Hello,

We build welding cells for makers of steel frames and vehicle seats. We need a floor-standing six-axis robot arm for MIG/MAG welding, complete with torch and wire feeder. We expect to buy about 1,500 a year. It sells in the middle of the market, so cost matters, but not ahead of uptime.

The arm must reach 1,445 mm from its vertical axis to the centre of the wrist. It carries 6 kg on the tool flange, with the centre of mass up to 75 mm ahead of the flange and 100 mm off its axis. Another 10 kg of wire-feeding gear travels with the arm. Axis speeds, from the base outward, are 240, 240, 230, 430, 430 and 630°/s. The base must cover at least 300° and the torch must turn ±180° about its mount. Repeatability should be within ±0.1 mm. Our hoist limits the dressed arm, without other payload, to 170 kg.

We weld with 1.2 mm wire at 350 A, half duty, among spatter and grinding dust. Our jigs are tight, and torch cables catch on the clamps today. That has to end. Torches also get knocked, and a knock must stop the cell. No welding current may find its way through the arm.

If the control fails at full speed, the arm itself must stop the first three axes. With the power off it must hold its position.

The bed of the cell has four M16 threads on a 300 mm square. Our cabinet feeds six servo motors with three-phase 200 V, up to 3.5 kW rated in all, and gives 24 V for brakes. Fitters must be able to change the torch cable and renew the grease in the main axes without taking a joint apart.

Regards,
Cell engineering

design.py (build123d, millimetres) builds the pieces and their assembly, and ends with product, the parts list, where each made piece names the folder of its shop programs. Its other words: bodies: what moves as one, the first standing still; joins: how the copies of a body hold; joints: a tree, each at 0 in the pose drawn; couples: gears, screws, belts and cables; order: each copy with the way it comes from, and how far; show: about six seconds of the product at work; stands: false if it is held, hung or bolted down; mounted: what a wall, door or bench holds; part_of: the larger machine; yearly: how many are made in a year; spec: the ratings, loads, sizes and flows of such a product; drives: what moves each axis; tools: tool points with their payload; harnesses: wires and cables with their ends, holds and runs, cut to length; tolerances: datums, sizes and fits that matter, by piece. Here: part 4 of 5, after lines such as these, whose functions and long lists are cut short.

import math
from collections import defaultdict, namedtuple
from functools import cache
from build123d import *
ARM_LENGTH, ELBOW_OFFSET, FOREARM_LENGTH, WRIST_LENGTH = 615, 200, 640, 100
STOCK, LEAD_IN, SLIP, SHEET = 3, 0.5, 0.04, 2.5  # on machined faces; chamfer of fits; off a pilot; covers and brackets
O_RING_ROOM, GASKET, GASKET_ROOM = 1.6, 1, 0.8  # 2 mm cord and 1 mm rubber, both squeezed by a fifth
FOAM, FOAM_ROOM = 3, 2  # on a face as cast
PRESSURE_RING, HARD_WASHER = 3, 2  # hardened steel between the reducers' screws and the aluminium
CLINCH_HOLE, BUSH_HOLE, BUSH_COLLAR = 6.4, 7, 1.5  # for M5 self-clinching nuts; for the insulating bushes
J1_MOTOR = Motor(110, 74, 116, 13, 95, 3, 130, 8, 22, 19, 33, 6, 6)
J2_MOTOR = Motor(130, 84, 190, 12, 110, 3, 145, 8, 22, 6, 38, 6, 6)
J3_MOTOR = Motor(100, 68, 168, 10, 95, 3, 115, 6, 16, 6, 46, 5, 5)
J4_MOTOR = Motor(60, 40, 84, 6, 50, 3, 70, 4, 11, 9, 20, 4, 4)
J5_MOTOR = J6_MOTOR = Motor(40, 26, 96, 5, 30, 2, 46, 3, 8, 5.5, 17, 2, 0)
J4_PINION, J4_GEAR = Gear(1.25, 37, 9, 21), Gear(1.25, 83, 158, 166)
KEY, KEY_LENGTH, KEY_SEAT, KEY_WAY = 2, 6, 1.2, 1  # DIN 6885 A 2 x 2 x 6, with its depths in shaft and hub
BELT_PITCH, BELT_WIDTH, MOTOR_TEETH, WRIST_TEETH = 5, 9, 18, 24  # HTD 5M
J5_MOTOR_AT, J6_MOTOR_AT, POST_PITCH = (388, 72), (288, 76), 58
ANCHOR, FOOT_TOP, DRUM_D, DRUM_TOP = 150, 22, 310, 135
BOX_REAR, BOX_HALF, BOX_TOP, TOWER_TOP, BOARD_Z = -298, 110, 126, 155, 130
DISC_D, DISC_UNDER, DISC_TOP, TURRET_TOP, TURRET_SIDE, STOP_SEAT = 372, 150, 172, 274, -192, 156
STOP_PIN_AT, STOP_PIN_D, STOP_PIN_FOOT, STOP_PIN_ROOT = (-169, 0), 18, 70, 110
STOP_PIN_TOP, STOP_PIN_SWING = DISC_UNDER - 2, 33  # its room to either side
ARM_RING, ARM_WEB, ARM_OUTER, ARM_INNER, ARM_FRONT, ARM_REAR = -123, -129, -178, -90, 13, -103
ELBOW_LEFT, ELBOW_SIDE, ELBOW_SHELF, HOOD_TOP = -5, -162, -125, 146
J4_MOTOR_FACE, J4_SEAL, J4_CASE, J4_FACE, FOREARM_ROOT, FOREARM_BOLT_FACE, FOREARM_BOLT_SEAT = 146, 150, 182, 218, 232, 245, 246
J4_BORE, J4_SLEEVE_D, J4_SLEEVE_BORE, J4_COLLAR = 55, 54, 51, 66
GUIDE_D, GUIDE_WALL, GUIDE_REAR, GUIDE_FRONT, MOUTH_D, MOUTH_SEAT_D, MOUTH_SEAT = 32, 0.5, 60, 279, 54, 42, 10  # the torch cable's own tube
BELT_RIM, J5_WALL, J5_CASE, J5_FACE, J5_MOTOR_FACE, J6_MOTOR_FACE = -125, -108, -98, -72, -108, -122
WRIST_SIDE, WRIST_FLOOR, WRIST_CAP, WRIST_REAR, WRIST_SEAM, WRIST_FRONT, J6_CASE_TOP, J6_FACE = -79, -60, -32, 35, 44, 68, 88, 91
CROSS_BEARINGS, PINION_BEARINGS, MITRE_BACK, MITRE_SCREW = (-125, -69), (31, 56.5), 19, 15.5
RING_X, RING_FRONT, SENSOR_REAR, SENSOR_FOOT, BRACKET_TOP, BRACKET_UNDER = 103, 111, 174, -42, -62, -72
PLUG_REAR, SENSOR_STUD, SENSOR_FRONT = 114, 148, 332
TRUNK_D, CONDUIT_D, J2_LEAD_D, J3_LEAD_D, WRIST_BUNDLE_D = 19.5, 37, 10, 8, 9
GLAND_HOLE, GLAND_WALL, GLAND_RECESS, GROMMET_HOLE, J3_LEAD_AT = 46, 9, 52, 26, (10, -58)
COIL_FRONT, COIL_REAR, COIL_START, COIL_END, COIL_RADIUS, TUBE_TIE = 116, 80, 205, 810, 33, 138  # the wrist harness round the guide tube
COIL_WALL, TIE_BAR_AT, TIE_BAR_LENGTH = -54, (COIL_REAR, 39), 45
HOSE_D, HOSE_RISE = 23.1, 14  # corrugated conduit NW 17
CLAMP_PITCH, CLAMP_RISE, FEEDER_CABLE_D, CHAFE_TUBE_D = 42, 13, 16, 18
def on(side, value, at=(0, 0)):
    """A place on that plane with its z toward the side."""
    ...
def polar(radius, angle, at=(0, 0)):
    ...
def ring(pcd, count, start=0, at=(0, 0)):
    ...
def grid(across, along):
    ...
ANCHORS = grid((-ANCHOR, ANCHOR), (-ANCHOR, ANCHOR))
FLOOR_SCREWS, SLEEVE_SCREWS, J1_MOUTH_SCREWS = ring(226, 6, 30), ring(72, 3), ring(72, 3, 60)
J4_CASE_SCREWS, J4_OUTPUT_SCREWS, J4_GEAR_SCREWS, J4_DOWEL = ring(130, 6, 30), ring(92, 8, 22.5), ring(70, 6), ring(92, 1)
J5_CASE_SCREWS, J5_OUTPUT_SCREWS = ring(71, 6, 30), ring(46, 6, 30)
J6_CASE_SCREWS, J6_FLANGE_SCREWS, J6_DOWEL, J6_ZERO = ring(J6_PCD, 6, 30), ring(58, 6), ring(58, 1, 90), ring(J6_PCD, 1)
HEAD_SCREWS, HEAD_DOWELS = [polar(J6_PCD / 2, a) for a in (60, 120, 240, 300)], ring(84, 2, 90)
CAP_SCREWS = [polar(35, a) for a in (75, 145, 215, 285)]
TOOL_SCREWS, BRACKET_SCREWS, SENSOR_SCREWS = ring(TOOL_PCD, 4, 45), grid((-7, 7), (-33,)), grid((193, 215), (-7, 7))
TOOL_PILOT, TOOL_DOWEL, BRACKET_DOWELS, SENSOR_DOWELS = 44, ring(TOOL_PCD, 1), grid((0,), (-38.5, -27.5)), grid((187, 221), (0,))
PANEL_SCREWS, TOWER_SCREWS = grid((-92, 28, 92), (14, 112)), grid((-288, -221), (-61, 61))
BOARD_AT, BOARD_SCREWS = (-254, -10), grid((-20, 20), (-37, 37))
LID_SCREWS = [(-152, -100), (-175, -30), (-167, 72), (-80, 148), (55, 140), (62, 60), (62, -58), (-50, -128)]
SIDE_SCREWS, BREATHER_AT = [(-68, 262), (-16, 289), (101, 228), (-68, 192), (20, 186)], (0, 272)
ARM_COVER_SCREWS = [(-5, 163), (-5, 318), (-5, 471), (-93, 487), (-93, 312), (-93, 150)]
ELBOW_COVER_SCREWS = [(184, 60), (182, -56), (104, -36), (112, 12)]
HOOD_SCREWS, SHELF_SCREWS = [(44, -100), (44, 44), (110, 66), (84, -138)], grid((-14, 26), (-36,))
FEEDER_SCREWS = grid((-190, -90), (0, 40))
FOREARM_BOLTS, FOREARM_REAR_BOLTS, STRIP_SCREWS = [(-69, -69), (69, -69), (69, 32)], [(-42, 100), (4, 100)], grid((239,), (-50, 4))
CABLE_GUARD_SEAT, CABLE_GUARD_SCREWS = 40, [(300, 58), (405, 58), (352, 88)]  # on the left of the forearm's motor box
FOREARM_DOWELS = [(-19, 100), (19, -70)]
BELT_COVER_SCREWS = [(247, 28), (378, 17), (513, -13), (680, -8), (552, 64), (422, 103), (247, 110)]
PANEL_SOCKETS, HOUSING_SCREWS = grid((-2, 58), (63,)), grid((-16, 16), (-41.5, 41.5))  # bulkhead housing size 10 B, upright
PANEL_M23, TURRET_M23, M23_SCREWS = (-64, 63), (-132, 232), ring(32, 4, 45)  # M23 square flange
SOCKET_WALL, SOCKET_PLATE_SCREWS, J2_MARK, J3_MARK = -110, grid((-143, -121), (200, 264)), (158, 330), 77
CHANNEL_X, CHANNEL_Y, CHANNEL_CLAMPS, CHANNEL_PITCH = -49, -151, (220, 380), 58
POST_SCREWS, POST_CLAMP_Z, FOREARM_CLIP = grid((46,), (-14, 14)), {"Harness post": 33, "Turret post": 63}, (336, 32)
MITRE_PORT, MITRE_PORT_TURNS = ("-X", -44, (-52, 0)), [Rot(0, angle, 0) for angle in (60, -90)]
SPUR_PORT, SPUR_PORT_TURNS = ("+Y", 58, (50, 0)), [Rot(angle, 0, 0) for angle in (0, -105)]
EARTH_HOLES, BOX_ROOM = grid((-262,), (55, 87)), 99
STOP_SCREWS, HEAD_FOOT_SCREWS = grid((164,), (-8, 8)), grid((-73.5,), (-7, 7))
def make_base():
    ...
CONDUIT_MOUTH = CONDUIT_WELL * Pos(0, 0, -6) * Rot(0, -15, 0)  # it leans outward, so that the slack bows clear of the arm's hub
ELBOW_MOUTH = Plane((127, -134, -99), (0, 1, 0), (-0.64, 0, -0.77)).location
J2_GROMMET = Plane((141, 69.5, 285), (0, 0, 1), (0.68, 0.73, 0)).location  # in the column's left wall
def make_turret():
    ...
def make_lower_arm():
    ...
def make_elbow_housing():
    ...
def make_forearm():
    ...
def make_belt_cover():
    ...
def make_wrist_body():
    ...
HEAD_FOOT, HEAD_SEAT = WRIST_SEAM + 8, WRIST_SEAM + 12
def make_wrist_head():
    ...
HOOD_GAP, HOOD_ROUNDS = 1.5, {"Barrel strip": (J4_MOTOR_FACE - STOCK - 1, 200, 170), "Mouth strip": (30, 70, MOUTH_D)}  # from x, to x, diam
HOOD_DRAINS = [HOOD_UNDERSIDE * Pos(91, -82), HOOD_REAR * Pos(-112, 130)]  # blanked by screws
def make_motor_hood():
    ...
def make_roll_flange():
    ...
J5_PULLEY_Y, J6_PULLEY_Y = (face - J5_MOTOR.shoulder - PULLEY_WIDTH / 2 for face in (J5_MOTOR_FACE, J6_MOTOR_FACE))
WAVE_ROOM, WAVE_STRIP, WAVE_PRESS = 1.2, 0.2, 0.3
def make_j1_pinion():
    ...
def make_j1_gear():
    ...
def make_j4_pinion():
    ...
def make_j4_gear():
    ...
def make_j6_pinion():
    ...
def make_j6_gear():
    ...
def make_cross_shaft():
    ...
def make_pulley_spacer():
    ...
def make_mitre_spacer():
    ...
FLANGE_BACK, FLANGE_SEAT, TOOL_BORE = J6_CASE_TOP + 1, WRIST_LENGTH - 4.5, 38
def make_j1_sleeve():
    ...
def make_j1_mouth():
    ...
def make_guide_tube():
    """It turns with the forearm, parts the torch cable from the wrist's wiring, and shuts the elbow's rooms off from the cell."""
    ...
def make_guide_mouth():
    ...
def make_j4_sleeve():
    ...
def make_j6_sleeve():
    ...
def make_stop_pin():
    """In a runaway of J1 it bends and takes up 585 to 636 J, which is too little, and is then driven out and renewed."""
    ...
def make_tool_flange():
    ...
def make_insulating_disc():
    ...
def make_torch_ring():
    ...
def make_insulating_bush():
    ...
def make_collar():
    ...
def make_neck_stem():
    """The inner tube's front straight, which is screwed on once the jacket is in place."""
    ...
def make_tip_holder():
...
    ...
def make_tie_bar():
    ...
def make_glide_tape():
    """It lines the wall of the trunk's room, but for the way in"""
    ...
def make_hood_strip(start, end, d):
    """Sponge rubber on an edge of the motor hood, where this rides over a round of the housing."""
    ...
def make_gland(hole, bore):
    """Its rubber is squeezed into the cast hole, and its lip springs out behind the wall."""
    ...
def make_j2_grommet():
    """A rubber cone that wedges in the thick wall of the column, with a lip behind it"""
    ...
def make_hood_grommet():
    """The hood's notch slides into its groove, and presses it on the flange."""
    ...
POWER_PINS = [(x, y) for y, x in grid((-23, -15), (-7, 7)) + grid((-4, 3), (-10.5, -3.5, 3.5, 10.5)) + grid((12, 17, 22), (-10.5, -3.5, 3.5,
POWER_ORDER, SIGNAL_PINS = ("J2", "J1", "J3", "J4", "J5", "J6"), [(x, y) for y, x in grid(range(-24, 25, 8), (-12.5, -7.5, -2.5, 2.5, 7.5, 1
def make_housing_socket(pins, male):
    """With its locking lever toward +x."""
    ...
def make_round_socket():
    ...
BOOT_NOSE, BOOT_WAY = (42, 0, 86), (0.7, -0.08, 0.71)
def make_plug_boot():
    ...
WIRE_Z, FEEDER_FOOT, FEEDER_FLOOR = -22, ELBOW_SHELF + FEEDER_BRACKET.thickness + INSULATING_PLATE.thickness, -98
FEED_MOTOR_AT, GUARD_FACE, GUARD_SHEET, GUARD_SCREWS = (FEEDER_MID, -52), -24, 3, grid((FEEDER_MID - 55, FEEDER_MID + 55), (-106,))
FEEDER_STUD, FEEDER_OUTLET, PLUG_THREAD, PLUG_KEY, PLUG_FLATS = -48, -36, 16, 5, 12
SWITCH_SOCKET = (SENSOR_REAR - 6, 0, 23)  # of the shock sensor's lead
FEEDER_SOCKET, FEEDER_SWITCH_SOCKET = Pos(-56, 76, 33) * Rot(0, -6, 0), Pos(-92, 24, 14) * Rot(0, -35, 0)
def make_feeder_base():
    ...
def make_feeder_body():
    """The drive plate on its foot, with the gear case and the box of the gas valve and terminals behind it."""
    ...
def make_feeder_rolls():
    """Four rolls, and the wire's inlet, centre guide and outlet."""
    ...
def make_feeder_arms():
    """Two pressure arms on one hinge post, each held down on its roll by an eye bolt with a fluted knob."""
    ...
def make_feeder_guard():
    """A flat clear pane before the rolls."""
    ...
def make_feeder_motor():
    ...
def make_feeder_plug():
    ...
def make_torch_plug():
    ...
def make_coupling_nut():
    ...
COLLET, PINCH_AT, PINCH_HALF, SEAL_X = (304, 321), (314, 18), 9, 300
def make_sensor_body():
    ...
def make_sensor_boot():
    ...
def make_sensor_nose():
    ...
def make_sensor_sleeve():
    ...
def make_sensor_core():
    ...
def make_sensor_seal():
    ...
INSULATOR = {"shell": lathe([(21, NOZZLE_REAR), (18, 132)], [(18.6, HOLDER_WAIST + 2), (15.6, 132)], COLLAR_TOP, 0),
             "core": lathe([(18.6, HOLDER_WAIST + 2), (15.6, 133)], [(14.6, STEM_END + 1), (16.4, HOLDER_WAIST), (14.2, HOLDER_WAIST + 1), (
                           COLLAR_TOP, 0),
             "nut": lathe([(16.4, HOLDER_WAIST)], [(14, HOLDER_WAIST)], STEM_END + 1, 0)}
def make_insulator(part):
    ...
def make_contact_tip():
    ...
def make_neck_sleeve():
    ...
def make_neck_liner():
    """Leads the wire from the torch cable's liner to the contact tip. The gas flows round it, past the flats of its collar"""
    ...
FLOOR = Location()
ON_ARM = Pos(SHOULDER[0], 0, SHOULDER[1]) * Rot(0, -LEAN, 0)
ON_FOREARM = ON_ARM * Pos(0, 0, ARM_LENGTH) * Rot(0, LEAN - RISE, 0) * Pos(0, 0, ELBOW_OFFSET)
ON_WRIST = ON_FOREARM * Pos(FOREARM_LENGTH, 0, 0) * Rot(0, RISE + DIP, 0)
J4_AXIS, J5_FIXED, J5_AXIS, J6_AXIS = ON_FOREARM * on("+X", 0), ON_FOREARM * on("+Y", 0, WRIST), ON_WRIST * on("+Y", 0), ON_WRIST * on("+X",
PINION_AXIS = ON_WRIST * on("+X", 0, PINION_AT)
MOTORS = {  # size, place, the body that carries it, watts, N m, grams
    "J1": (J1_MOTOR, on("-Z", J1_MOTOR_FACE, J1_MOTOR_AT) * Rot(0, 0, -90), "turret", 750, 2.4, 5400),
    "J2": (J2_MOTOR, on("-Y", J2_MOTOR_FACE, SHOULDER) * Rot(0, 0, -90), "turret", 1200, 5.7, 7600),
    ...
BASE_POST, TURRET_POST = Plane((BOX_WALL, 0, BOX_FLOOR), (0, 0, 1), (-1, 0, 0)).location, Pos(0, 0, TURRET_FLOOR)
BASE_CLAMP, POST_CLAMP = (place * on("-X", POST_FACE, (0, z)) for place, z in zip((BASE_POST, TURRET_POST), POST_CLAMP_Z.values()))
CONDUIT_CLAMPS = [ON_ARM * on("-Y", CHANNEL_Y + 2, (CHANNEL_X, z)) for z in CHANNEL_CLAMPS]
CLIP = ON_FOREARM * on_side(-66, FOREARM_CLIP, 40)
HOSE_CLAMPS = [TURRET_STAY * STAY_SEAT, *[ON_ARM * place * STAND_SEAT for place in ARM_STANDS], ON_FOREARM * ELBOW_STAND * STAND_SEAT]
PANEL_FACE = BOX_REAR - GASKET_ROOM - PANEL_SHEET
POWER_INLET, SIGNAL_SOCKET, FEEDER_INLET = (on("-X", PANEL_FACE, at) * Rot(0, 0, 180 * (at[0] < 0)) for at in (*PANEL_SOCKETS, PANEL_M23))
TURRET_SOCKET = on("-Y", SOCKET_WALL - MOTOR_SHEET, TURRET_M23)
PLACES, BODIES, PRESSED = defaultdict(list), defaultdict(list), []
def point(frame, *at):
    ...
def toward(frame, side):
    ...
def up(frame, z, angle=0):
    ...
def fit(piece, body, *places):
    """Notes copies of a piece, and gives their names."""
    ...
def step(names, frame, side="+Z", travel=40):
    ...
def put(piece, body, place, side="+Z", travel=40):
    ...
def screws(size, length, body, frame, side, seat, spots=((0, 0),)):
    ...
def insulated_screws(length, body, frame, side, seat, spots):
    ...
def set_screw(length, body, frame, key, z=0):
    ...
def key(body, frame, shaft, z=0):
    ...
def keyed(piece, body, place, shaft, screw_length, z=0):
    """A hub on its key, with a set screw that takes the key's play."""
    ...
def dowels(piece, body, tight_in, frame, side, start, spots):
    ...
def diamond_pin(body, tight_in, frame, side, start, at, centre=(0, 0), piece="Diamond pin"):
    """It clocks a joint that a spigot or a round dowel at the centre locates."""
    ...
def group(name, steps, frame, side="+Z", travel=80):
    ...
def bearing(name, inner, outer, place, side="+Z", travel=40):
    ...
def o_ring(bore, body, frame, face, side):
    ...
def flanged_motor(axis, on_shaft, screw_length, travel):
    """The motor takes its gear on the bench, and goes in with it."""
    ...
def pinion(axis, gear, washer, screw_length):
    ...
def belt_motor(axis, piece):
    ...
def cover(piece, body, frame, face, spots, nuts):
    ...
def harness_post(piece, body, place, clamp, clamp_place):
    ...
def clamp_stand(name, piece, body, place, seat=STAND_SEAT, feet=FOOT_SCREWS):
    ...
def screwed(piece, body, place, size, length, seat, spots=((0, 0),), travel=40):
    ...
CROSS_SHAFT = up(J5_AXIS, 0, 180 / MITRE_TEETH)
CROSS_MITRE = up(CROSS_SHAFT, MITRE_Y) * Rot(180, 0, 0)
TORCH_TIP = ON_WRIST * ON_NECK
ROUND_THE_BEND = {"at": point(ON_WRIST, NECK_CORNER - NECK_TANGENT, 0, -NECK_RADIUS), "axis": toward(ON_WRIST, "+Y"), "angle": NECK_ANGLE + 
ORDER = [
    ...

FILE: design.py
    screws(6, 25, "elbow", J4_AXIS, "+Z", J4_CASE + 16, J4_CASE_SCREWS),
    *group("roll flange", [put("Roll flange", "forearm", ON_FOREARM), diamond_pin("forearm", "Roll flange", ON_FOREARM, "-X", J4_FACE + 8, *J4_DOWEL),
                           dowels("Dowel", "forearm", "Roll flange", ON_FOREARM, "+X", FOREARM_ROOT - 8, FOREARM_DOWELS[:1]),
                           diamond_pin("forearm", "Roll flange", ON_FOREARM, "+X", FOREARM_ROOT - 8, *FOREARM_DOWELS[::-1])], ON_FOREARM, "+X", 40),
    screws(6, 16, "forearm", J4_AXIS, "+Z", J4_FACE + 7, J4_OUTPUT_SCREWS),
    o_ring(J4_SLEEVE_D, "forearm", J4_AXIS, FOREARM_ROOT - 4, "+Z"), put("J4 sleeve", "forearm", J4_AXIS, travel=100),
    # forearm and wrist
    put("Forearm", "forearm", ON_FOREARM, "+X"),
    step(fit("Thick washer", "forearm", *[ON_FOREARM * on("+X", FOREARM_BOLT_SEAT, at) for at in FOREARM_BOLTS]), J4_AXIS),
    screws(10, 30, "forearm", ON_FOREARM, "+X", FOREARM_BOLT_SEAT + 3, FOREARM_BOLTS),
    screws(10, 25, "forearm", ON_FOREARM, "-X", J4_FACE + 6, FOREARM_REAR_BOLTS),
    # the wrist harness is drawn through the empty sleeve, the guide tube follows, and the coil is wound before the J4 motor is in the way
    *group("guide", [put("Guide tube", "forearm", J4_AXIS), put("Guide mouth", "forearm", up(J4_AXIS, GUIDE_FRONT))], J4_AXIS, travel=230),
    o_ring(54, "elbow", MOTORS["J4"][1], 0, "-Z"), *flanged_motor("J4", pinion("J4", J4_PINION, 2, 12), 12, 60),
    *group("J5 reducer", [
        {"put": fit("J5 case", "forearm", J5_FIXED) + fit("J5 output", "wrist", J5_AXIS) + fit("J5 input", "J5 input", J5_FIXED)},
        *keyed("J5 pulley", "J5 input", up(J5_FIXED, J5_PULLEY_Y), 22, 4), o_ring(55, "wrist", J5_AXIS, J5_FACE, "+Z")], J5_FIXED),
    screws(4, 16, "forearm", J5_FIXED, "-Z", J5_WALL, J5_CASE_SCREWS),
    put("Wrist body", "wrist", ON_WRIST, "+Y"), screws(4, 20, "wrist", J5_AXIS, "+Z", WRIST_FLOOR, J5_OUTPUT_SCREWS),
    *group("cross shaft", [put("Cross shaft", "cross shaft", CROSS_SHAFT), bearing("Bearing 688", "cross shaft", "wrist", up(J5_AXIS, CROSS_BEARINGS[1])),
                           *keyed("Mitre gear", "cross shaft", CROSS_MITRE, 8, 4, MITRE_SCREW)], J5_AXIS, travel=120),
    put("Wave washer", "J5 input", up(J5_AXIS, CROSS_BEARINGS[0] + 5 + WAVE_ROOM / 2), "-Z"),
    bearing("Bearing 688", "cross shaft", "J5 input", up(J5_AXIS, CROSS_BEARINGS[0]), "-Z"), put("Pulley spacer", "cross shaft", J5_AXIS, "-Z"),
    *keyed("J6 pulley", "cross shaft", up(CROSS_SHAFT, J6_PULLEY_Y), 8, 6),
    step(fit("Mitre gear", "J6 pinion", PINION_AXIS), J5_AXIS),
    *group("J6 pinion", [put("J6 pinion", "J6 pinion", PINION_AXIS),
                         *[bearing("Bearing 688", "J6 pinion", "wrist", up(PINION_AXIS, z), side) for z, side in zip(PINION_BEARINGS, ("-Z", "+Z"))],
                         put("Mitre spacer", "J6 pinion", PINION_AXIS, "-Z"), key("J6 pinion", PINION_AXIS, 8, MITRE_SCREW)], PINION_AXIS),
    set_screw(4, "J6 pinion", PINION_AXIS, 4 - KEY_SEAT + KEY, MITRE_SCREW),
    put("Wrist seal", "wrist", up(J6_AXIS, WRIST_SEAM - 5)), dowels("Dowel 4x12", "wrist", "Wrist body", J6_AXIS, "+Z", WRIST_SEAM - 6, HEAD_DOWELS[:1]),
    diamond_pin("wrist", "Wrist body", J6_AXIS, "+Z", WRIST_SEAM - 6, *HEAD_DOWELS[::-1], piece="Diamond pin 4x12"),
    put("Wrist head", "wrist", ON_WRIST, "+X"), screws(4, 20, "wrist", J6_AXIS, "+Z", HEAD_SEAT, HEAD_SCREWS),
    screws(4, 12, "wrist", J6_AXIS, "+Z", HEAD_FOOT - 2, HEAD_FOOT_SCREWS),
    *group("J6 reducer", [  # the gear is warmed to 150 C, slips on by hand and shrinks tight
        {"put": fit("J6 case", "wrist", J6_AXIS) + fit("J6 output", "tool", J6_AXIS) + fit("J6 input", "J6 input", J6_AXIS)},
        put("J6 gear", "J6 input", J6_AXIS, "-Z"), o_ring(70, "wrist", J6_AXIS, WRIST_FRONT, "-Z")], J6_AXIS),
    screws(4, 25, "wrist", J6_AXIS, "+Z", J6_CASE_TOP - 5, J6_CASE_SCREWS),
    o_ring(40, "tool", J6_AXIS, J6_FACE - 3, "+Z"), put("J6 sleeve", "tool", J6_AXIS, travel=70),
    *group("tool flange", [put("Tool flange", "tool", J6_AXIS),
                           diamond_pin("tool", "Tool flange", J6_AXIS, "-Z", J6_FACE + 6, *J6_DOWEL, piece="Diamond pin 4x12")], J6_AXIS, travel=40),
    screws(4, 12, "tool", J6_AXIS, "+Z", FLANGE_SEAT, J6_FLANGE_SCREWS),
    o_ring(59, "wrist", J5_AXIS, WRIST_CAP, "+Z"), put("Wrist lid", "wrist", ON_WRIST * on("-Y", WRIST_CAP + SHEET), "-Z"),
    screws(3, 8, "wrist", ON_WRIST, "+Y", WRIST_CAP + SHEET, CAP_SCREWS),
    *[put("Wrist plug", "wrist", ON_WRIST * frame * on(*port)) for port, frames in ((MITRE_PORT, MITRE_PORT_TURNS), (SPUR_PORT, SPUR_PORT_TURNS))
      for frame in frames],
    # each harness is laid loose, and its clamps and split glands then close round it
    *screwed("Cable clip", "forearm", CLIP, 4, 10, 2),
    *screwed("Battery board", "base", Pos(*BOARD_AT, BOARD_Z), 3, 8, BATTERY_BOARD.thickness, BOARD_SCREWS),
    {"put": fit("Earth stud", "base", on("+Y", 1 - BOX_ROOM, EARTH_HOLES[0])), "path": [[0, 40, 0], [-80, 0, 0]]},
    put("Conduit gland", "turret", CONDUIT_MOUTH), put("Conduit gland", "elbow", ON_FOREARM * ELBOW_MOUTH),
    put("J2 grommet", "turret", J2_GROMMET), put("Hood grommet", "elbow", ON_FOREARM, "+Y"),
    *[s for place in CONDUIT_CLAMPS for s in screwed("Conduit clamp", "arm", place, 5, 12, 3.5, grid((-CHANNEL_PITCH / 2, CHANNEL_PITCH / 2), (0,)), 60)],
    {"group": "turret post", "steps": harness_post("Turret post", "turret", TURRET_POST, "Post clamp", POST_CLAMP)},
    {"put": ["@turret post"], "path": [[-6, 0, 8], [0, 0, 140]]},
    screws(5, 12, "turret", TURRET_POST, "+Z", SHEET, POST_SCREWS) | {"travel": 140},
    {"group": "base post", "steps": harness_post("Harness post", "base", BASE_POST, "Base clamp", BASE_CLAMP)},
    {"put": ["@base post"], "path": [[-40, 0, 0], [0, 0, 25], [-140, 0, 0]]},
    screws(5, 12, "base", BASE_POST, "+Z", SHEET, POST_SCREWS),
    put("Glide plate", "base", up(FLOOR, FLOOR_UNDER + SHEET), "-Z"), put("Floor plate", "base", up(FLOOR, FLOOR_UNDER), "-Z"),
    screws(4, 10, "base", FLOOR, "-Z", FLOOR_UNDER, FLOOR_SCREWS),
    # belts and covers
    *belt_motor("J5", "Motor pulley"), {"put": fit("J5 belt", "forearm", ON_FOREARM * on("-Y", J5_MOTOR_FACE - 7)), "in_place": "wound"},
    *belt_motor("J6", "J6 pulley"), {"put": fit("J6 belt", "forearm", ON_FOREARM * on("-Y", J6_MOTOR_FACE - 7)), "in_place": "wound"},
    put("Panel gasket", "base", on("+X", BOX_REAR - GASKET), "-Z"),
    *group("connector plate", [put("Connector plate", "base", on("+X", PANEL_FACE)),
                               *screwed("Power inlet", "base", POWER_INLET, 4, 8, 4, HOUSING_SCREWS),
                               *screwed("Controller socket", "base", SIGNAL_SOCKET, 4, 8, 4, HOUSING_SCREWS),
                               *screwed("Feeder inlet", "base", FEEDER_INLET, 3, 8, 3, M23_SCREWS)], FLOOR, "-X"),
    screws(4, 12, "base", FLOOR, "-X", PANEL_FACE, PANEL_SCREWS),
    *screwed("Socket plate", "turret", on("-Y", SOCKET_WALL), 4, 10, MOTOR_SHEET, SOCKET_PLATE_SCREWS),
    *screwed("Feeder socket", "turret", TURRET_SOCKET, 3, 8, 3, M23_SCREWS),
    put("Battery gasket", "base", up(FLOOR, TOWER_TOP)), *screwed("Battery lid", "base", up(FLOOR, TOWER_TOP + GASKET_ROOM), 4, 10, BATTERY_LID.thickness,
                                                                  TOWER_SCREWS),
    put("Lid gasket", "turret", up(FLOOR, TURRET_TOP), travel=30),
    *screwed("Turret lid", "turret", up(FLOOR, TURRET_TOP + FOAM_ROOM), 5, 12, TURRET_LID.thickness, LID_SCREWS, 30),
    put("Turret gasket", "turret", on("-Y", TURRET_SIDE + GASKET_ROOM)),
    *cover("Turret cover", "turret", FLOOR, TURRET_SIDE, SIDE_SCREWS, TURRET_NUTS), put("Breather", "turret", on("-Y", TURRET_SIDE - SHEET, BREATHER_AT)),
    *cover("Arm cover", "arm", ON_ARM, ARM_OUTER, ARM_COVER_SCREWS, ARM_NUTS),
    put("Elbow gasket", "elbow", ON_FOREARM * on("-Y", ELBOW_SIDE + GASKET_ROOM)),
    *cover("Elbow cover", "elbow", ON_FOREARM, ELBOW_SIDE, ELBOW_COVER_SCREWS, ELBOW_NUTS),
    *group("motor hood", [put(piece, "elbow", ON_FOREARM, "-Y", 100) for piece in ("Motor hood", *HOOD_ROUNDS)], ON_FOREARM, "+Y", 150),
    screws(5, 16, "elbow", ON_FOREARM, "+Y", 5, HOOD_SCREWS), *[screws(4, 8, "elbow", ON_FOREARM * place, "+Z", 0) for place in HOOD_DRAINS],
    put("Belt cover", "forearm", ON_FOREARM, "-Y"), screws(4, 12, "forearm", ON_FOREARM, "-Y", BELT_RIM - 5, BELT_COVER_SCREWS),
    *screwed("Zero strip", "forearm", ON_FOREARM * on("-Y", -114), 4, 10, ZERO_STRIP.thickness, STRIP_SCREWS),
    # welding gear
    *screwed("Feeder bracket", "elbow", up(ON_FOREARM, ELBOW_SHELF), 8, 20, FEEDER_BRACKET.thickness, SHELF_SCREWS),
    put("Insulating plate", "elbow", up(ON_FOREARM, ELBOW_SHELF + FEEDER_BRACKET.thickness)),
    step([name for part in ("base", "body", "rolls", "arms", "guard") for name in fit("Feeder " + part, "elbow", ON_FOREARM)]
         + fit("Feeder motor", "elbow", ON_FOREARM * on("+Y", 0, FEED_MOTOR_AT)), ON_FOREARM),
    *insulated_screws(20, "elbow", ON_FOREARM, "-Z", ELBOW_SHELF, FEEDER_SCREWS),
    dowels("Tool dowel", "tool", "Tool flange", J6_AXIS, "+Z", WRIST_LENGTH - 6, TOOL_DOWEL), put("Insulating disc", "tool", J6_AXIS),
    *group("torch mount", [put("Torch bracket", "tool", ON_WRIST), dowels("Dowel 3x12", "tool", "Torch bracket", ON_WRIST, "-X", RING_FRONT + 6, BRACKET_DOWELS),
                           dowels("Dowel 4x32", "tool", "Torch bracket", ON_WRIST, "+Z", BRACKET_TOP - 6, SENSOR_DOWELS),
                           put("Torch ring", "tool", J6_AXIS, "-Z"), screws(5, 12, "tool", ON_WRIST, "-X", RING_X + 5, BRACKET_SCREWS)], J6_AXIS),
    *insulated_screws(20, "tool", J6_AXIS, "+Z", RING_FRONT - BUSH_COLLAR, TOOL_SCREWS),
    put("Sensor spacer", "tool", ON_WRIST),
    step([name for part in ("body", "nose", "boot", "sleeve", "core", "seal")
          for name in fit("Sensor " + part, "tool", ON_WRIST if part in ("body", "nose") else J6_AXIS)], ON_WRIST),
    screws(5, 35, "tool", ON_WRIST, "-Z", BRACKET_UNDER + 5, SENSOR_SCREWS),
    *group("torch", [put("Torch neck", "tool", ON_WRIST),
                     {"put": fit("Neck sleeve", "tool", ON_WRIST), "along": "Torch neck-1"},
                     put("Neck jacket", "tool", ON_WRIST, "-Z") | {"turn": ROUND_THE_BEND},
                     *[put(piece, "tool", TORCH_TIP, travel=60) for piece in ("Collar", "Neck stem", "Tip holder")],
                     step([name for part in INSULATOR for name in fit("Insulator " + part, "tool", TORCH_TIP)], TORCH_TIP, travel=80),
                     *[put(piece, "tool", TORCH_TIP, travel=80) for piece in ("Contact tip", "Nozzle")]], J6_AXIS),
    screws(5, 16, "tool", ON_WRIST, "-Z", -PINCH_HALF, [PINCH_AT]),
    {"put": fit("Neck liner", "tool", ON_WRIST), "in_place": "threaded"},
    *[step(fit(end + " plug", body, place) + fit(end + " nut", body, place), place, "-Z", PLUG_THREAD + 2)
      for end, body, place in (("Torch", "tool", up(J6_AXIS, SENSOR_STUD)), ("Feeder", "elbow", ON_FOREARM * on("-X", FEEDER_STUD, (0, WIRE_Z))))],
    *clamp_stand("turret stay", "Turret stay", "turret", TURRET_STAY, STAY_SEAT, STAY_SCREWS),
    *clamp_stand("lower stand", "Clamp stand", "arm", ON_ARM * ARM_STANDS[0]),
    *clamp_stand("upper stand", "Clamp stand", "arm", ON_ARM * ARM_STANDS[1]),
    *clamp_stand("elbow stand", "Clamp stand", "elbow", ON_FOREARM * ELBOW_STAND),
    *[s for body, place in zip(("turret", "arm", "arm", "elbow"), HOSE_CLAMPS) for s in screwed("Hose clamp", body, place, 5, 8, 3.5, CLAMP_SCREWS)],
    *screwed("Cable clamp", "elbow", ON_FOREARM * ELBOW_CLAMP, 5, 8, 3.5, CLAMP_SCREWS),
    put("Plug boot", "turret", TURRET_SOCKET, travel=16),
    put("Cable guard", "forearm", ON_FOREARM * on("-Y", CABLE_GUARD_SEAT + SHEET), "-Z"),
    screws(5, 12, "forearm", ON_FOREARM, "+Y", CABLE_GUARD_SEAT + SHEET, CABLE_GUARD_SCREWS),
    *[{"put": fit(piece, "base", Pos(x, y, z)), "path": [[0, 0, 60], [0, y, 0]]} for x, y in ANCHORS
      for piece, z in (("Washer M16", FOOT_TOP), ("Anchor screw", FOOT_TOP + 3))],
]


def copies(piece, shape):
    return [place * shape for place in PLACES[piece]]

# ---------------------------------------------------------------- wiring
# The cabinet holds the six amplifiers, the brake outputs and the two-channel stop chain, which cuts the 200 V and drops the brakes.
# Power inlet, with pins: three-phase 200 V and earth for each motor (4.4, 9, 4.4, 1.6, 0.9 and 0.9 A; 13, 21 and 13 A on the main axes as they speed up).
# Signal socket: 5 V, 0.1 A, and a screened serial pair for each encoder, and 24 V, 0.3 to 0.8 A, for each brake.
# Every screen's drain wire has a pin of its own in each plug on its way, and is earthed in the cabinet.
# Battery board: 3.6 V for each encoder's turn counter.
# Feeder inlet: 42 V, 3 A, for the feed motor, its encoder, 24 V for the gas valve, and the shock sensor's switch, which opens the stop chain.
# The cell brings welding current, gas and wire to the rear of the feeder, and takes the current back from the work. Feeder and torch are insulated from the arm.
MOTOR_AMPS = {"J1": 4.4, "J2": 9, "J3": 4.4, "J4": 1.6, "J5": 0.9, "J6": 0.9}
WELD_AMPS, WELD_STRANDS = 240, 50  # 350 A at half duty
PHASES = (("U", "red"), ("V", "white"), ("W", "black"), ("PE", "green-yellow"), ("BRAKE+", "orange"), ("BRAKE-", "blue"))
ENCODER_CORES = (("5V", "red", 0.1), ("0V", "black", 0.1), ("SD+", "white", 0.02), ("SD-", "blue", 0.02))
SCREEN_PIN, FIRST_SCREEN_PIN = 7, 37  # of each encoder's plug, and of the signal socket
FEEDER_CORES = (("FEED+", "red", 3), ("FEED-", "black", 3), ("FEED 5V", "pink", 0.1), ("FEED 0V", "grey", 0.1), ("FEED A", "white", 0.02),
                ("FEED B", "brown", 0.02),
                ("GAS+", "orange", 0.3), ("GAS-", "blue", 0.3), ("SHOCK1", "yellow", 0.02), ("SHOCK2", "violet", 0.02),
                ("FEED SCREEN", "green", 0), ("SHOCK SCREEN", "green", 0))


def end(copy, by, frame, at, out, **more):
    return {"on": copy, "by": by, "at": point(frame, *at), "out": toward(frame, out), "row": toward(frame, "+Y"), **more}


def contacts(copy, frame, spots, **more):
    """The back of a socket's insert."""
    return end(copy, "solder", frame, (0, 0, -10), "-Z", pins={str(k + 1): point(frame, *at, -10) for k, at in enumerate(spots)}, **more)


def clamped(copy, frame, at, along="+Y"):
    return {"by": copy, "at": point(frame, *at), "along": toward(frame, along)}


def breakout(frame, at, along):
    return {"at": point(frame, *at), "along": toward(frame, along)}


def via(frame, *spots):
    return [point(frame, *at) for at in spots]


def feeder_cable(kind, d, start, finish, pins):
    return {"kind": kind, "d": d, "from": start, "to": finish,
            "cores": [[net, str(k), str(k), colour, amps] for k, (net, colour, amps) in enumerate(FEEDER_CORES, 1) if k in pins]}


def wrist_plugs(other, out):
    """The two plug pairs behind the elbow cover, where the forearm's wiring parts from the arm's."""
    return {name: {"body": "elbow", "by": plug, "at": point(ON_FOREARM, x, -140, -14), "out": toward(ON_FOREARM, out), "row": toward(ON_FOREARM, "+Y"),
                   "mates": f"{other}.{name}"}
            for name, plug, x in (("wrist power", "Micro-Fit 2x6", 148), ("wrist signal", "DF11 2x7", 162))}


def signal_cable(axis, start, first, screen, finish, last):
    cores = [[f"{axis} {net}", str(first + k), str(last + k), colour, amps] for k, (net, colour, amps) in enumerate(ENCODER_CORES, 1)]
    return {"kind": SIGNAL_CABLE[0], "d": SIGNAL_CABLE[1], "from": start, "to": finish,
            "cores": [*cores, [axis + " SCREEN", str(screen), str(last + SCREEN_PIN), "green", 0]]}


FEED_ENCODER, SIGNAL_CABLE = (3, 4, 5, 6, 11), ("5x0.14 screened ETFE robot cable", 3.4)  # two twisted pairs and the drain wire
SHOCK_PINS, SHOCK_CABLE = (9, 10, 12), ("3x0.25 screened ETFE robot cable", 3.4)
ENDS = {"Arm": {
    "power": contacts("Power inlet-1", POWER_INLET, POWER_PINS, keyed="pins in a modular insert, and coding pins"),
    "signal": contacts("Controller socket-1", SIGNAL_SOCKET, SIGNAL_PINS, keyed="sockets in a 42-pole insert, and coding pins"),
    "feeder in": contacts("Feeder inlet-1", FEEDER_INLET, ring(13, len(FEEDER_CORES))),
    "feeder out": contacts("Feeder socket-1", TURRET_SOCKET, ring(13, len(FEEDER_CORES))),
    "battery": {"board": "Battery board-1", "ref": "J1"},
    "earth": end("Earth stud-1", "ring M5", FLOOR, (EARTH_HOLES[0][0], -BOX_ROOM, EARTH_HOLES[0][1]), "+X"),
    **wrist_plugs("Wrist", "-Z")}, "Wrist": wrist_plugs("Arm", "+Z")}
WIRES = {"Arm": [[net, f"feeder in.{k}", f"feeder out.{k}", f"AWG{20 if amps > 1 else 24} flex {colour}", amps]
                 for k, (net, colour, amps) in enumerate(FEEDER_CORES, 1) if k not in FEED_ENCODER]
         + [["PE", f"power.{len(POWER_PINS)}", "earth.1", "AWG14 green-yellow"]], "Wrist": []}
CABLES = {"Arm": [feeder_cable(*SIGNAL_CABLE, "feeder in", "feeder out", FEED_ENCODER)], "Wrist": []}
for n, (axis, (size, place, body, *_)) in enumerate(MOTORS.items()):
    height, half, face = terminal_box(size)
    large, harness = size.side >= 100, "Wrist" if body == "forearm" else "Arm"
    inline = {"power": len(PHASES) * (axis == "J6"), "encoder": SCREEN_PIN * (axis == "J6")}
    for name, y, plug in (("power", -half / 2, "Deutsch 6" if large else "Micro-Fit 2x3"), ("encoder", half / 2, "M8 8" if large else "DF11 2x4")):
        ENDS[harness][f"{axis} {name}"] = end(axis + " encoder-1", plug, place, ((size.side + height) / 2, y, face), "+Z")
    leads = [(net, f"battery.{n + pin}", "encoder", k, "AWG26 flex " + colour, 0.001) for net, pin, k, colour in (("BAT+", 1, 5, "red"), ("BAT-", 7, 6, "black"))]
    for k, (net, colour) in enumerate(PHASES, 1):
        leads.append((net if net == "PE" else f"{axis} {net}", f"signal.{20 + 2 * n + k}" if k > 4 else f"power.{4 * POWER_ORDER.index(axis) + k}", "power", k,
                      f"AWG{24 if not large else 22 if k > 4 else 14 if MOTOR_AMPS[axis] > 6 else 18} flex {colour}",
                      MOTOR_AMPS[axis] if k < 4 else 0 if net == "PE" else 0.8 if large else 0.3))
    for net, start, name, pin, *wire in leads:
        between = f"wrist {'power' if name == 'power' else 'signal'}.{inline[name] + pin}"
        if harness == "Wrist":
            WIRES["Arm"].append([net, start, between, *wire])
        WIRES[harness].append([net, between if harness == "Wrist" else start, f"{axis} {name}.{pin}", *wire])
    source = ("signal", 4 * n, FIRST_SCREEN_PIN + n)
    if harness == "Wrist":
        CABLES["Arm"].append(signal_cable(axis, *source, "wrist signal", inline["encoder"]))
        source = ("wrist signal", inline["encoder"], inline["encoder"] + SCREEN_PIN)
    CABLES[harness].append(signal_cable(axis, *source, axis + " encoder", 0))

# Under the deck the trunk lies in a flat spiral, which winds and unwinds with J1, and rises from its eye through the sleeve.
J1_SPIRAL = [[*polar(radius, 200 + 45 * k), 19] for k, radius in enumerate((88, 87, 84, 81, 78, 75, 71, 66, 61, 58, 55, 52, 46))]
J1_RISER = [[*polar(30, 65), 21], [*polar(10, 110), 36], [0, 0, 70], [0, 0, 150]]
# Across J4 the wrist harness is a coil that opens and closes round the guide tube. From its tie on that tube onward it turns with the forearm.
J4_COIL = [(COIL_REAR + (COIL_FRONT - COIL_REAR) * k / 24, *polar(COIL_RADIUS - max(k - 20, 0), COIL_END + (COIL_START - COIL_END) * k / 24)) for k in range(24)]
J4_GAP = -(GUIDE_D + J4_SLEEVE_BORE) / 4
# The feeder's lead crosses to the far side at once, clear of the lower arm, which sweeps by when J3 folds back.
FEEDER_LOOP = [(-67, -64, 205), (-185, -35, 207), (-180, 18, 215), (-134, 71, 185)]
SWITCH_LOOP = [(x, 18 - 2 * k, z) for k in range(16) for x, z in [polar(50, 180 - 15 * k, (-70, 60))]]
J4_WAY = [(190, J4_GAP, 0), (234, J4_GAP, 0), (252, -28, 0), (260, -48, 0), (268, -72, 0), (292, -86, 6)]
# Across J2 and J3 the trunk lies loose in a soft woven sleeve: a ribbed guard of its size would not last on these bends
TRUNK_SLEEVE, FEEDER_SLEEVE, CHAFE_TUBE = f"sleeve {CONDUIT_D - 1}", f"sleeve {FEEDER_CABLE_D - 1}", f"grey sleeve {CHAFE_TUBE_D - 1}"
HOSE, KINK_GUARD = "conduit 17", "grey conduit 13"
HARNESSES = [
    {"name": "Arm", "after": "Earth stud-1", "ends": ENDS["Arm"], "wires": WIRES["Arm"], "cables": CABLES["Arm"],
     "holds": {
         "box": breakout(FLOOR, (-214, 0, 24), (1, 0, 0)),
         "base": clamped("Base clamp-1", BASE_CLAMP, (0, 0, CLAMP_RISE + 1)),
         "post": clamped("Post clamp-1", POST_CLAMP, (0, 0, POST_FACE)),
         "turret": breakout(FLOOR, (0, 0, 242), (0, 0, 1)),
         "J1": breakout(FLOOR, (-40, 76, 184), (-1, 0, -0.3)),
         "J2 grommet": clamped("J2 grommet-1", J2_GROMMET, (0, 0, -10.5), "+Z"),
         "J2": breakout(FLOOR, (156, 87, 298), (0.3, 0.45, 0.85)),
         "turret gland": clamped("Conduit gland-1", CONDUIT_MOUTH, (0, 0, -4.5), "+Z"),
         "arm foot": clamped("Conduit clamp-1", CONDUIT_CLAMPS[0], (0, 0, 2)),
         "arm head": clamped("Conduit clamp-2", CONDUIT_CLAMPS[1], (0, 0, 2)),
         "elbow gland": clamped("Conduit gland-2", ON_FOREARM * ELBOW_MOUTH, (0, 0, -4.5), "-Z"),
         "elbow": breakout(ON_FOREARM, (146, -133, -73), (0.35, 0.1, 0.9)),
         "hood": breakout(ON_FOREARM, (118, 14, -56), (-0.2, 1, -0.2)),
         "hood grommet": clamped("Hood grommet-1", ON_FOREARM, (56, *J3_LEAD_AT), "-X"),
         "J3": breakout(ON_FOREARM, (4, 56, -122), (-0.2, 1, -0.7)),
         "J4": breakout(ON_FOREARM, (126, 62, -56), (-0.3, 1, 0.5))},
     "runs": [
         ["power", 95, "box"], ["earth", 130, [-232, -82, 44], [-240, -30, 22], "box"], ["signal", 115, "box"], ["feeder in", 120, "box"],
         ["battery", 160, [BOARD_AT[0], 46, 118], "box"],
         ["box", 23, "base"], {"via": ["base", 1030, [-125, 2, 22], *J1_SPIRAL, *J1_RISER, "post", 20, "turret"], "cover": "braid"},
         ["turret", 185, [4, 30, 270], [8, 62, 240], [0, 76, 205], "J1"],
         {"via": ["turret", 210, [-6, -30, 268], [-30, -62, 240], [-90, -72, 235], "feeder out"], "cover": "braid"},
         {"via": ["turret", 195, [22, -6, 266], [48, -6, 250], [70, 4, 246], [92, 18, 254], [114, 40, 278], "J2 grommet", 39, "J2"], "cover": "sleeve"},
         {"via": ["turret", 245, [10, -24, 268], [32, -50, 240], [44, -85, 222], [52, -120, 224], [62, -142, 246], "turret gland"], "cover": "braid"},
         {"via": ["turret gland", 408, *via(ON_ARM, (-76, -176, -65), (-29, -185, -28), (-7, -183, 27), (-14, -172, 87), (-36, -158, 142)), "arm foot",
                  CHANNEL_CLAMPS[1] - CHANNEL_CLAMPS[0], "arm head",
                  410, *via(ON_ARM, (-49, -153, 460), (-42, -157, 525), (-8, -160, 590), (40, -152, 640)), "elbow gland"], "cover": TRUNK_SLEEVE},
         ["elbow gland", 28, "elbow", 175, *via(ON_FOREARM, (138, -112, -48), (124, -80, -42), (122, -30, -52)), "hood", 52, "J4"],
         {"via": ["hood", 85, *via(ON_FOREARM, (98, 34, -62)), "hood grommet", 110, *via(ON_FOREARM, (18, 20, -80)), "J3"], "cover": "sleeve"},
         ["elbow", 55, "wrist power"], ["elbow", 61, "wrist signal"],
         ["J1", 85, "J1 power"], ["J1", 55, "J1 encoder"], ["J4", 42, "J4 power"], ["J4", 51, "J4 encoder"],
         *[{"via": run, "cover": "sleeve"} for run in (["J2", 75, "J2 power"], ["J2", 75, "J2 encoder"], ["J3", 56, "J3 power"], ["J3", 56, "J3 encoder"])]]},
    {"name": "Wrist", "after": "Forearm-1", "ends": ENDS["Wrist"], "wires": WIRES["Wrist"], "cables": CABLES["Wrist"],
     "holds": {
         "plugs": breakout(ON_FOREARM, (140, -112, 28), (0.5, -1, 0.1)),
         "tie": {"tie": "Tie bar-1", **breakout(ON_FOREARM, (COIL_REAR, -16, TIE_BAR_AT[1] - 4 - WRIST_BUNDLE_D / 2), "+Y")},
         "tube": {"tie": "Guide tube-1", "after": "@guide", **breakout(ON_FOREARM, (TUBE_TIE, J4_GAP, 0), "+X")},
         "forearm clip": clamped("Cable clip-1", CLIP, (CLIP_EYE[0], 0, CLIP_EYE[1])),
         "motors": breakout(ON_FOREARM, (340, -76, 60), (0.35, -0.2, 0.9))},
     "runs": [
         ["wrist power", 46, "plugs"], ["wrist signal", 55, "plugs"],
         {"via": ["plugs", 125, *via(ON_FOREARM, (126, -82, 22), (114, -58, 22), (94, -42, 28)), "tie"], "cover": "braid"},
         {"via": ["tie", 380, *via(ON_FOREARM, *J4_COIL), "tube"], "cover": "braid"},
         {"via": ["tube", 244, *via(ON_FOREARM, *J4_WAY), "forearm clip", 25, "motors"], "cover": "braid"},
         ["motors", 50, "J5 power"], ["motors", 47, "J5 encoder"], ["motors", 39, "J6 power"], ["motors", 47, "J6 encoder"]]},
    {"name": "Feeder",  # with a chafe tube at the elbow's clamps only
     "ends": {"turret": end("Feeder socket-1", "M23 12", TURRET_SOCKET, BOOT_NOSE, BOOT_WAY, drawn="Plug boot-1"),
              "feeder": end("Feeder body-1", "M23 12", ON_FOREARM * FEEDER_SOCKET, (0, 0, 0), "+Z")},
     "holds": {f"clamp {k + 1}": clamped(f"Hose clamp-{k + 1}", place, (0, 0, HOSE_RISE)) for k, place in enumerate(HOSE_CLAMPS)}
     | {"clamp 5": clamped("Cable clamp-1", ON_FOREARM * ELBOW_CLAMP, (0, 0, CLAMP_RISE)),
        "sleeve end": breakout(ON_FOREARM, (45, -117, 126), (-0.38, 0.74, 0.55))},
     "runs": [
         {"via": ["turret", 197, [-42, -246, 230], [17, -268, 214], "clamp 1"], "cover": FEEDER_SLEEVE},
         {"via": ["clamp 1", 407, [122, -304, 303], [145, -303, 359], [142, -288, 418], [116, -268, 468], [77, -246, 510], "clamp 2"], "cover": HOSE},
         {"via": ["clamp 2", 261, *via(ON_ARM, (-47, -205, 315)), "clamp 3"], "cover": FEEDER_SLEEVE},
         {"via": ["clamp 3", 392, *via(ON_ARM, (-46, -235, 518), (-23, -240, 572), (9, -235, 621), (46, -223, 665), (83, -212, 709)), "clamp 4"], "cover": HOSE},
         {"via": ["clamp 4", 113, *via(ON_FOREARM, (164, -188, -6)), "clamp 5"], "cover": CHAFE_TUBE},
         {"via": ["clamp 5", 153, *via(ON_FOREARM, (84, -164, 76)), "sleeve end"], "cover": KINK_GUARD},
         {"via": ["sleeve end", 509, *via(ON_FOREARM, *FEEDER_LOOP), "feeder"], "cover": FEEDER_SLEEVE}],
     "wires": [[net, f"turret.{k}", f"feeder.{k}", f"{1.5 if amps > 1 else 0.75} mm2 flex {colour}", amps]
               for k, (net, colour, amps) in enumerate(FEEDER_CORES, 1) if k not in FEED_ENCODER + SHOCK_PINS],
     "cables": [feeder_cable(*SIGNAL_CABLE, "turret", "feeder", FEED_ENCODER), feeder_cable(*SHOCK_CABLE, "turret", "feeder", SHOCK_PINS)]},
    # The shock sensor's red and black pair lies under the torch cable's braid, and leaves it at both ends for plugs of its own.
    {"name": "Torch",
     "ends": {"feeder": end("Feeder rolls-1", "mould", ON_FOREARM, (FEEDER_OUTLET, 0, WIRE_Z), "+X", drawn="Feeder plug-1"),
              "sensor": end("Sensor core-1", "mould", ON_WRIST, (PLUG_REAR, 0, 0), "-X", drawn="Torch plug-1"),
              "stop input": end("Feeder body-1", "M8 3", ON_FOREARM * FEEDER_SWITCH_SOCKET, (0, 0, 0), "+Z"),
              "switch": end("Sensor body-1", "M8 3", ON_WRIST, SWITCH_SOCKET, "-X")},
     "holds": {"rear": breakout(ON_FOREARM, (FEEDER_OUTLET + 20, 0, WIRE_Z + 2), (1, 0, 0.22)), "front": breakout(ON_WRIST, (PLUG_REAR - 24, 0, 0), "+X")},
     "runs": [{"via": ["feeder", 20, "rear", 766,
                       *via(ON_FOREARM, (14, 0, -11), (45, 0, -3), *[(x, 0, 0) for x in range(75, 320, 30)], (400, 10, -6), (520, 10, 34), (605, 4, 60)),
                       *via(ON_WRIST, (40, 0, 0)), "front", 24, "sensor"], "cover": "braid"},
              {"via": ["stop input", 279, *via(ON_FOREARM, *SWITCH_LOOP, (-40, -10, 6)), "rear"], "cover": "sleeve", "dressed": True},
              {"via": ["front", 60, *via(ON_WRIST, (112, 0, 17)), "switch"], "cover": "sleeve"}],
     "wires": [["WELD", "feeder.1", "sensor.1", "1 mm2 flex black", WELD_AMPS / WELD_STRANDS]] * WELD_STRANDS
     + [["SHOCK1", "stop input.1", "switch.1", "AWG24 flex red", 0.02], ["SHOCK2", "stop input.3", "switch.3", "AWG24 flex black", 0.02]],
     "cables": [{"kind": "black PU hose 6x4", "d": 6, "from": "feeder", "to": "sensor"},
                {"kind": "black PTFE hose 4x2", "d": 4, "from": "feeder", "to": "sensor"}]},
]


if __name__ == "__main__":
    assembly = Compound(children=[
        *copies("Base", make_base()),  # Base
        *copies("J1 gear", make_j1_gear()),  # J1 gear
        *copies("Turret", make_turret()),  # Turret
        *copies("Stop block", make_stop_block()),  # Stop block
        *copies("Stop pin", make_stop_pin()),  # Stop pin
        *copies("J1 sleeve", make_j1_sleeve()),  # J1 sleeve
        *copies("Harness post", make_harness_post()),  # Harness post
        *copies("Turret post", make_turret_post()),  # Turret post
        *copies("J1 mouth", make_j1_mouth()),  # J1 mouth
        *copies("Glide plate", make_glide_plate()),  # Glide plate
        *copies("J1 pinion", make_j1_pinion()),  # J1 pinion
        *copies("J2 pressure ring", make_j2_pressure_ring()),  # J2 pressure ring
        *copies("J3 pressure ring", make_j3_pressure_ring()),  # J3 pressure ring
        *copies("Lower arm", make_lower_arm()),  # Lower arm
        *copies("Elbow housing", make_elbow_housing()),  # Elbow housing
        *copies("J4 gear", make_j4_gear()),  # J4 gear
        *copies("J4 pinion", make_j4_pinion()),  # J4 pinion
        *copies("Roll flange", make_roll_flange()),  # Roll flange
        *copies("J4 sleeve", make_j4_sleeve()),  # J4 sleeve
        *copies("Forearm", make_forearm()),  # Forearm
        *copies("Guide tube", make_guide_tube()),  # Guide tube
        *copies("Guide mouth", make_guide_mouth()),  # Guide mouth
        *copies("Wrist body", make_wrist_body()),  # Wrist body
        *copies("Wrist head", make_wrist_head()),  # Wrist head
        *copies("Cross shaft", make_cross_shaft()),  # Cross shaft
        *copies("J6 pinion", make_j6_pinion()),  # J6 pinion
        *copies("J6 gear", make_j6_gear()),  # J6 gear
        *copies("Mitre spacer", make_mitre_spacer()),  # Mitre spacer
        *copies("Pulley spacer", make_pulley_spacer()),  # Pulley spacer
        *copies("J6 sleeve", make_j6_sleeve()),  # J6 sleeve
        *copies("Tool flange", make_tool_flange()),  # Tool flange
        *copies("Wrist lid", make_wrist_lid()),  # Wrist lid
        *copies("Battery board", make_battery_board()),  # Battery board
        *copies("Floor plate", make_floor_plate()),  # Floor plate
        *copies("Motor plate", make_motor_plate()),  # Motor plate
        *copies("Panel gasket", make_panel_gasket()),  # Panel gasket
        *copies("Connector plate", make_connector_plate()),  # Connector plate
        *copies("Battery gasket", make_battery_gasket()),  # Battery gasket
        *copies("Battery lid", make_battery_lid()),  # Battery lid
        *copies("Lid gasket", make_lid_gasket()),  # Lid gasket
        *copies("Turret gasket", make_turret_gasket()),  # Turret gasket
        *copies("Elbow gasket", make_elbow_gasket()),  # Elbow gasket
        *copies("Socket plate", make_socket_plate()),  # Socket plate
        *copies("Turret lid", make_turret_lid()),  # Turret lid
        *copies("Turret cover", make_turret_cover()),  # Turret cover
        *copies("Arm cover", make_arm_cover()),  # Arm cover
        *copies("Elbow cover", make_elbow_cover()),  # Elbow cover
        *copies("Motor hood", make_motor_hood()),  # Motor hood
        *copies("Belt cover", make_belt_cover()),  # Belt cover
        *copies("Zero strip", make_zero_strip()),  # Zero strip
        *copies("Cable guard", make_cable_guard()),  # Cable guard
        *copies("Feeder bracket", make_feeder_bracket()),  # Feeder bracket
        *copies("Insulating plate", make_insulating_plate()),  # Insulating plate
        *copies("Insulating bush", make_insulating_bush()),  # Insulating bush
        *copies("Insulating disc", make_insulating_disc()),  # Insulating disc
        *copies("Torch ring", make_torch_ring()),  # Torch ring
        *copies("Torch bracket", make_torch_bracket()),  # Torch bracket
        *copies("Sensor spacer", make_sensor_spacer()),  # Sensor spacer
        *copies("Torch neck", make_torch_neck()),  # Torch neck
        *copies("Neck jacket", make_neck_jacket()),  # Neck jacket
        *copies("Collar", make_collar()),  # Collar
        *copies("Neck stem", make_neck_stem()),  # Neck stem
        *copies("Tip holder", make_tip_holder()),  # Tip holder
        *copies("Nozzle", make_nozzle()),  # Nozzle
        *copies("Turret stay", make_turret_stay()),  # Turret stay
        *copies("Clamp stand", make_clamp_stand()),  # Clamp stand
        *copies("Dowel", make_dowel(8, 16)),  # Dowel
        *copies("Diamond pin", make_diamond_pin(8, 16, 2)),  # Diamond pin
        *copies("Diamond pin 4x12", make_diamond_pin(4, 12, 1)),  # Diamond pin 4x12
        *copies("Dowel 3x12", make_dowel(3, 12)),  # Dowel 3x12
        *copies("Dowel 4x12", make_dowel(4, 12)),  # Dowel 4x12
        *copies("Dowel 4x32", make_dowel(4, 32)),  # Dowel 4x32
        *copies("Tool dowel", make_dowel(5, 16)),  # Tool dowel
        *copies("Key", make_key()),  # Key
        *copies("J1 carrier", make_reducer_part("J1 carrier")),  # J1 carrier
        *copies("J1 case", make_reducer_part("J1 case")),  # J1 case
        *copies("J1 input", make_reducer_part("J1 input")),  # J1 input
        *copies("Bearing 6812 inner", make_race(60, 78, 10, True)),  # Bearing 6812 inner
        *copies("Bearing 6812 outer", make_race(60, 78, 10, False)),  # Bearing 6812 outer
        *copies("O-ring 186", make_o_ring(186)),  # O-ring 186
        *copies("O-ring 106", make_o_ring(106)),  # O-ring 106
        *copies("J1 seal", make_ring(51.96, 62.2, 7)),  # J1 seal
        *copies("Stop sleeve", make_ring(STOP_PIN_D - 0.2, 22, STOP_PIN_TOP - STOP_PIN_ROOT)),  # Stop sleeve
        *copies("O-ring 52", make_o_ring(52)),  # O-ring 52
        *copies("Clinch nut", make_clinch_nut()),  # Clinch nut
        *copies("Post clamp", make_clamp(TRUNK_D, POST_FACE)),  # Post clamp
        *copies("Grease plug", make_set_screw(10, 8)),  # Grease plug
        *copies("O-ring 90", make_o_ring(90)),  # O-ring 90
        *copies("J1 end washer", make_ring(6.6, 28, 2.5)),  # J1 end washer
        *copies("J1 stator", make_stator(J1_MOTOR)),  # J1 stator
        *copies("J1 brake", make_brake(J1_MOTOR)),  # J1 brake
        *copies("J1 encoder", make_encoder(J1_MOTOR)),  # J1 encoder
        *copies("J1 rotor", make_rotor(J1_MOTOR)),  # J1 rotor
        *copies("J2 carrier", make_reducer_part("J2 carrier")),  # J2 carrier
        *copies("J2 case", make_reducer_part("J2 case")),  # J2 case
        *copies("O-ring 133", make_o_ring(133)),  # O-ring 133
        *copies("J2 input", make_input_gear(J2_MOTOR, 36, 92)),  # J2 input
        *copies("J2 stator", make_stator(J2_MOTOR)),  # J2 stator
        *copies("J2 brake", make_brake(J2_MOTOR)),  # J2 brake
        *copies("J2 encoder", make_encoder(J2_MOTOR)),  # J2 encoder
        *copies("J2 rotor", make_rotor(J2_MOTOR)),  # J2 rotor
        *copies("Buffer", make_buffer(30)),  # Buffer
        *copies("Hard washer", make_ring(6.4, 12, HARD_WASHER)),  # Hard washer
        *copies("J3 carrier", make_reducer_part("J3 carrier")),  # J3 carrier
        *copies("J3 case", make_reducer_part("J3 case")),  # J3 case
        *copies("O-ring 84", make_o_ring(84)),  # O-ring 84
        *copies("O-ring 110", make_o_ring(110)),  # O-ring 110
        *copies("J3 input", make_input_gear(J3_MOTOR, 28, 98)),  # J3 input
        *copies("J3 stator", make_stator(J3_MOTOR)),  # J3 stator
        *copies("J3 brake", make_brake(J3_MOTOR)),  # J3 brake
        *copies("J3 encoder", make_encoder(J3_MOTOR)),  # J3 encoder
        *copies("J3 rotor", make_rotor(J3_MOTOR)),  # J3 rotor
        *copies("J4 seal", make_ring(J4_SLEEVE_D, J4_COLLAR + 0.2, 7)),  # J4 seal
        *copies("J4 case", make_reducer_part("J4 case")),  # J4 case
        *copies("J4 output", make_reducer_part("J4 output")),  # J4 output
        *copies("J4 input", make_reducer_part("J4 input")),  # J4 input
        *copies("O-ring 117", make_o_ring(117)),  # O-ring 117
        *copies("O-ring 76", make_o_ring(76)),  # O-ring 76
        *copies("O-ring 54", make_o_ring(54)),  # O-ring 54
        *copies("J4 end washer", make_ring(4.5, 16, 2)),  # J4 end washer
        *copies("J4 stator", make_stator(J4_MOTOR)),  # J4 stator
        *copies("J4 brake", make_brake(J4_MOTOR)),  # J4 brake
        *copies("J4 encoder", make_encoder(J4_MOTOR)),  # J4 encoder
        *copies("J4 rotor", make_rotor(J4_MOTOR)),  # J4 rotor
        *copies("Thick washer", make_ring(10.5, 20, 3)),  # Thick washer
        *copies("J5 case", make_reducer_part("J5 case")),  # J5 case
        *copies("J5 output", make_reducer_part("J5 output")),  # J5 output
        *copies("J5 input", make_reducer_part("J5 input")),  # J5 input
        *copies("O-ring 55", make_o_ring(55)),  # O-ring 55
        *copies("Bearing 688 inner", make_ring(8, 10.6, 5)),  # Bearing 688 inner
        *copies("Bearing 688 outer", make_ring(10.7, 16, 5)),  # Bearing 688 outer
        *copies("Wave washer", make_wave_washer()),  # Wave washer
        *copies("Wrist plug", make_set_screw(6, 6)),  # Wrist plug
        *copies("Mitre gear", make_mitre_gear()),  # Mitre gear
        *copies("Wrist seal", make_ring(40, 47.2, 4)),  # Wrist seal
        *copies("J6 case", make_reducer_part("J6 case")),  # J6 case
        *copies("J6 output", make_reducer_part("J6 output")),  # J6 output
        *copies("J6 input", make_reducer_part("J6 input")),  # J6 input
        *copies("O-ring 70", make_o_ring(70)),  # O-ring 70
        *copies("O-ring 40", make_o_ring(40)),  # O-ring 40
        *copies("Motor pulley", make_pulley(*PULLEYS["Motor pulley"])),  # Motor pulley
        *copies("J5 pulley", make_pulley(*PULLEYS["J5 pulley"])),  # J5 pulley
        *copies("J6 pulley", make_pulley(*PULLEYS["J6 pulley"])),  # J6 pulley
        *copies("O-ring 59", make_o_ring(59)),  # O-ring 59
        *copies("Cable clip", make_clip()),  # Cable clip
        *copies("Conduit gland", make_gland(GLAND_HOLE, CONDUIT_D)),  # Conduit gland
        *copies("J2 grommet", make_j2_grommet()),  # J2 grommet
        *copies("Tie bar", make_tie_bar()),  # Tie bar
        *copies("Glide tape", make_glide_tape()),  # Glide tape
        *copies("Barrel strip", make_hood_strip(*HOOD_ROUNDS["Barrel strip"])),  # Barrel strip
        *copies("Mouth strip", make_hood_strip(*HOOD_ROUNDS["Mouth strip"])),  # Mouth strip
        *copies("Hood grommet", make_hood_grommet()),  # Hood grommet
        *copies("Conduit clamp", make_clamp(CONDUIT_D, 2, CHANNEL_PITCH)),  # Conduit clamp
        *copies("Earth stud", make_screw(5, 10)),  # Earth stud
        *copies("Base clamp", make_clamp(TRUNK_D, CLAMP_RISE + 1)),  # Base clamp
        *copies("J5 stator", make_stator(J5_MOTOR)),  # J5 stator
        *copies("J5 brake", make_brake(J5_MOTOR)),  # J5 brake
        *copies("J5 encoder", make_encoder(J5_MOTOR)),  # J5 encoder
        *copies("J5 rotor", make_rotor(J5_MOTOR)),  # J5 rotor
        *copies("J5 belt", make_belt(J5_MOTOR_AT, MOTOR_TEETH)),  # J5 belt
        *copies("J6 stator", make_stator(J6_MOTOR)),  # J6 stator
        *copies("J6 brake", make_brake(J6_MOTOR)),  # J6 brake
        *copies("J6 encoder", make_encoder(J6_MOTOR)),  # J6 encoder
        *copies("J6 rotor", make_rotor(J6_MOTOR)),  # J6 rotor
        *copies("J6 belt", make_belt(J6_MOTOR_AT, WRIST_TEETH)),  # J6 belt
        *copies("Power inlet", make_housing_socket(POWER_PINS, True)),  # Power inlet
        *copies("Controller socket", make_housing_socket(SIGNAL_PINS, False)),  # Controller socket
        *copies("Feeder inlet", make_round_socket()),  # Feeder inlet
        *copies("Feeder socket", make_round_socket()),  # Feeder socket
        *copies("Breather", make_breather()),  # Breather
        *copies("Feeder base", make_feeder_base()),  # Feeder base
        *copies("Feeder body", make_feeder_body()),  # Feeder body
        *copies("Feeder rolls", make_feeder_rolls()),  # Feeder rolls
        *copies("Feeder arms", make_feeder_arms()),  # Feeder arms
        *copies("Feeder guard", make_feeder_guard()),  # Feeder guard
        *copies("Feeder motor", make_feeder_motor()),  # Feeder motor
        *copies("Sensor body", make_sensor_body()),  # Sensor body
        *copies("Sensor boot", make_sensor_boot()),  # Sensor boot
        *copies("Sensor nose", make_sensor_nose()),  # Sensor nose
        *copies("Sensor sleeve", make_sensor_sleeve()),  # Sensor sleeve
        *copies("Sensor core", make_sensor_core()),  # Sensor core
        *copies("Sensor seal", make_sensor_seal()),  # Sensor seal
        *copies("Torch plug", make_torch_plug()),  # Torch plug
        *copies("Feeder plug", make_feeder_plug()),  # Feeder plug
        *copies("Torch nut", make_coupling_nut()),  # Torch nut
        *copies("Feeder nut", make_coupling_nut()),  # Feeder nut
        *copies("Neck sleeve", make_neck_sleeve()),  # Neck sleeve
        *copies("Insulator shell", make_insulator("shell")),  # Insulator shell
        *copies("Insulator core", make_insulator("core")),  # Insulator core
        *copies("Insulator nut", make_insulator("nut")),  # Insulator nut
        *copies("Contact tip", make_contact_tip()),  # Contact tip
        *copies("Neck liner", make_neck_liner()),  # Neck liner
        *copies("Hose clamp", make_clamp(HOSE_D, HOSE_RISE)),  # Hose clamp
        *copies("Cable clamp", make_clamp(CHAFE_TUBE_D, CLAMP_RISE)),  # Cable clamp
        *copies("Plug boot", make_plug_boot()),  # Plug boot
        *copies("Washer M16", make_ring(17, 30, 3)),  # Washer M16
        *copies("Anchor screw", make_screw(16, FOOT_TOP + 3)),  # Anchor screw
        *copies("Screw M3x8", make_screw(3, 8)),  # Screw M3x8
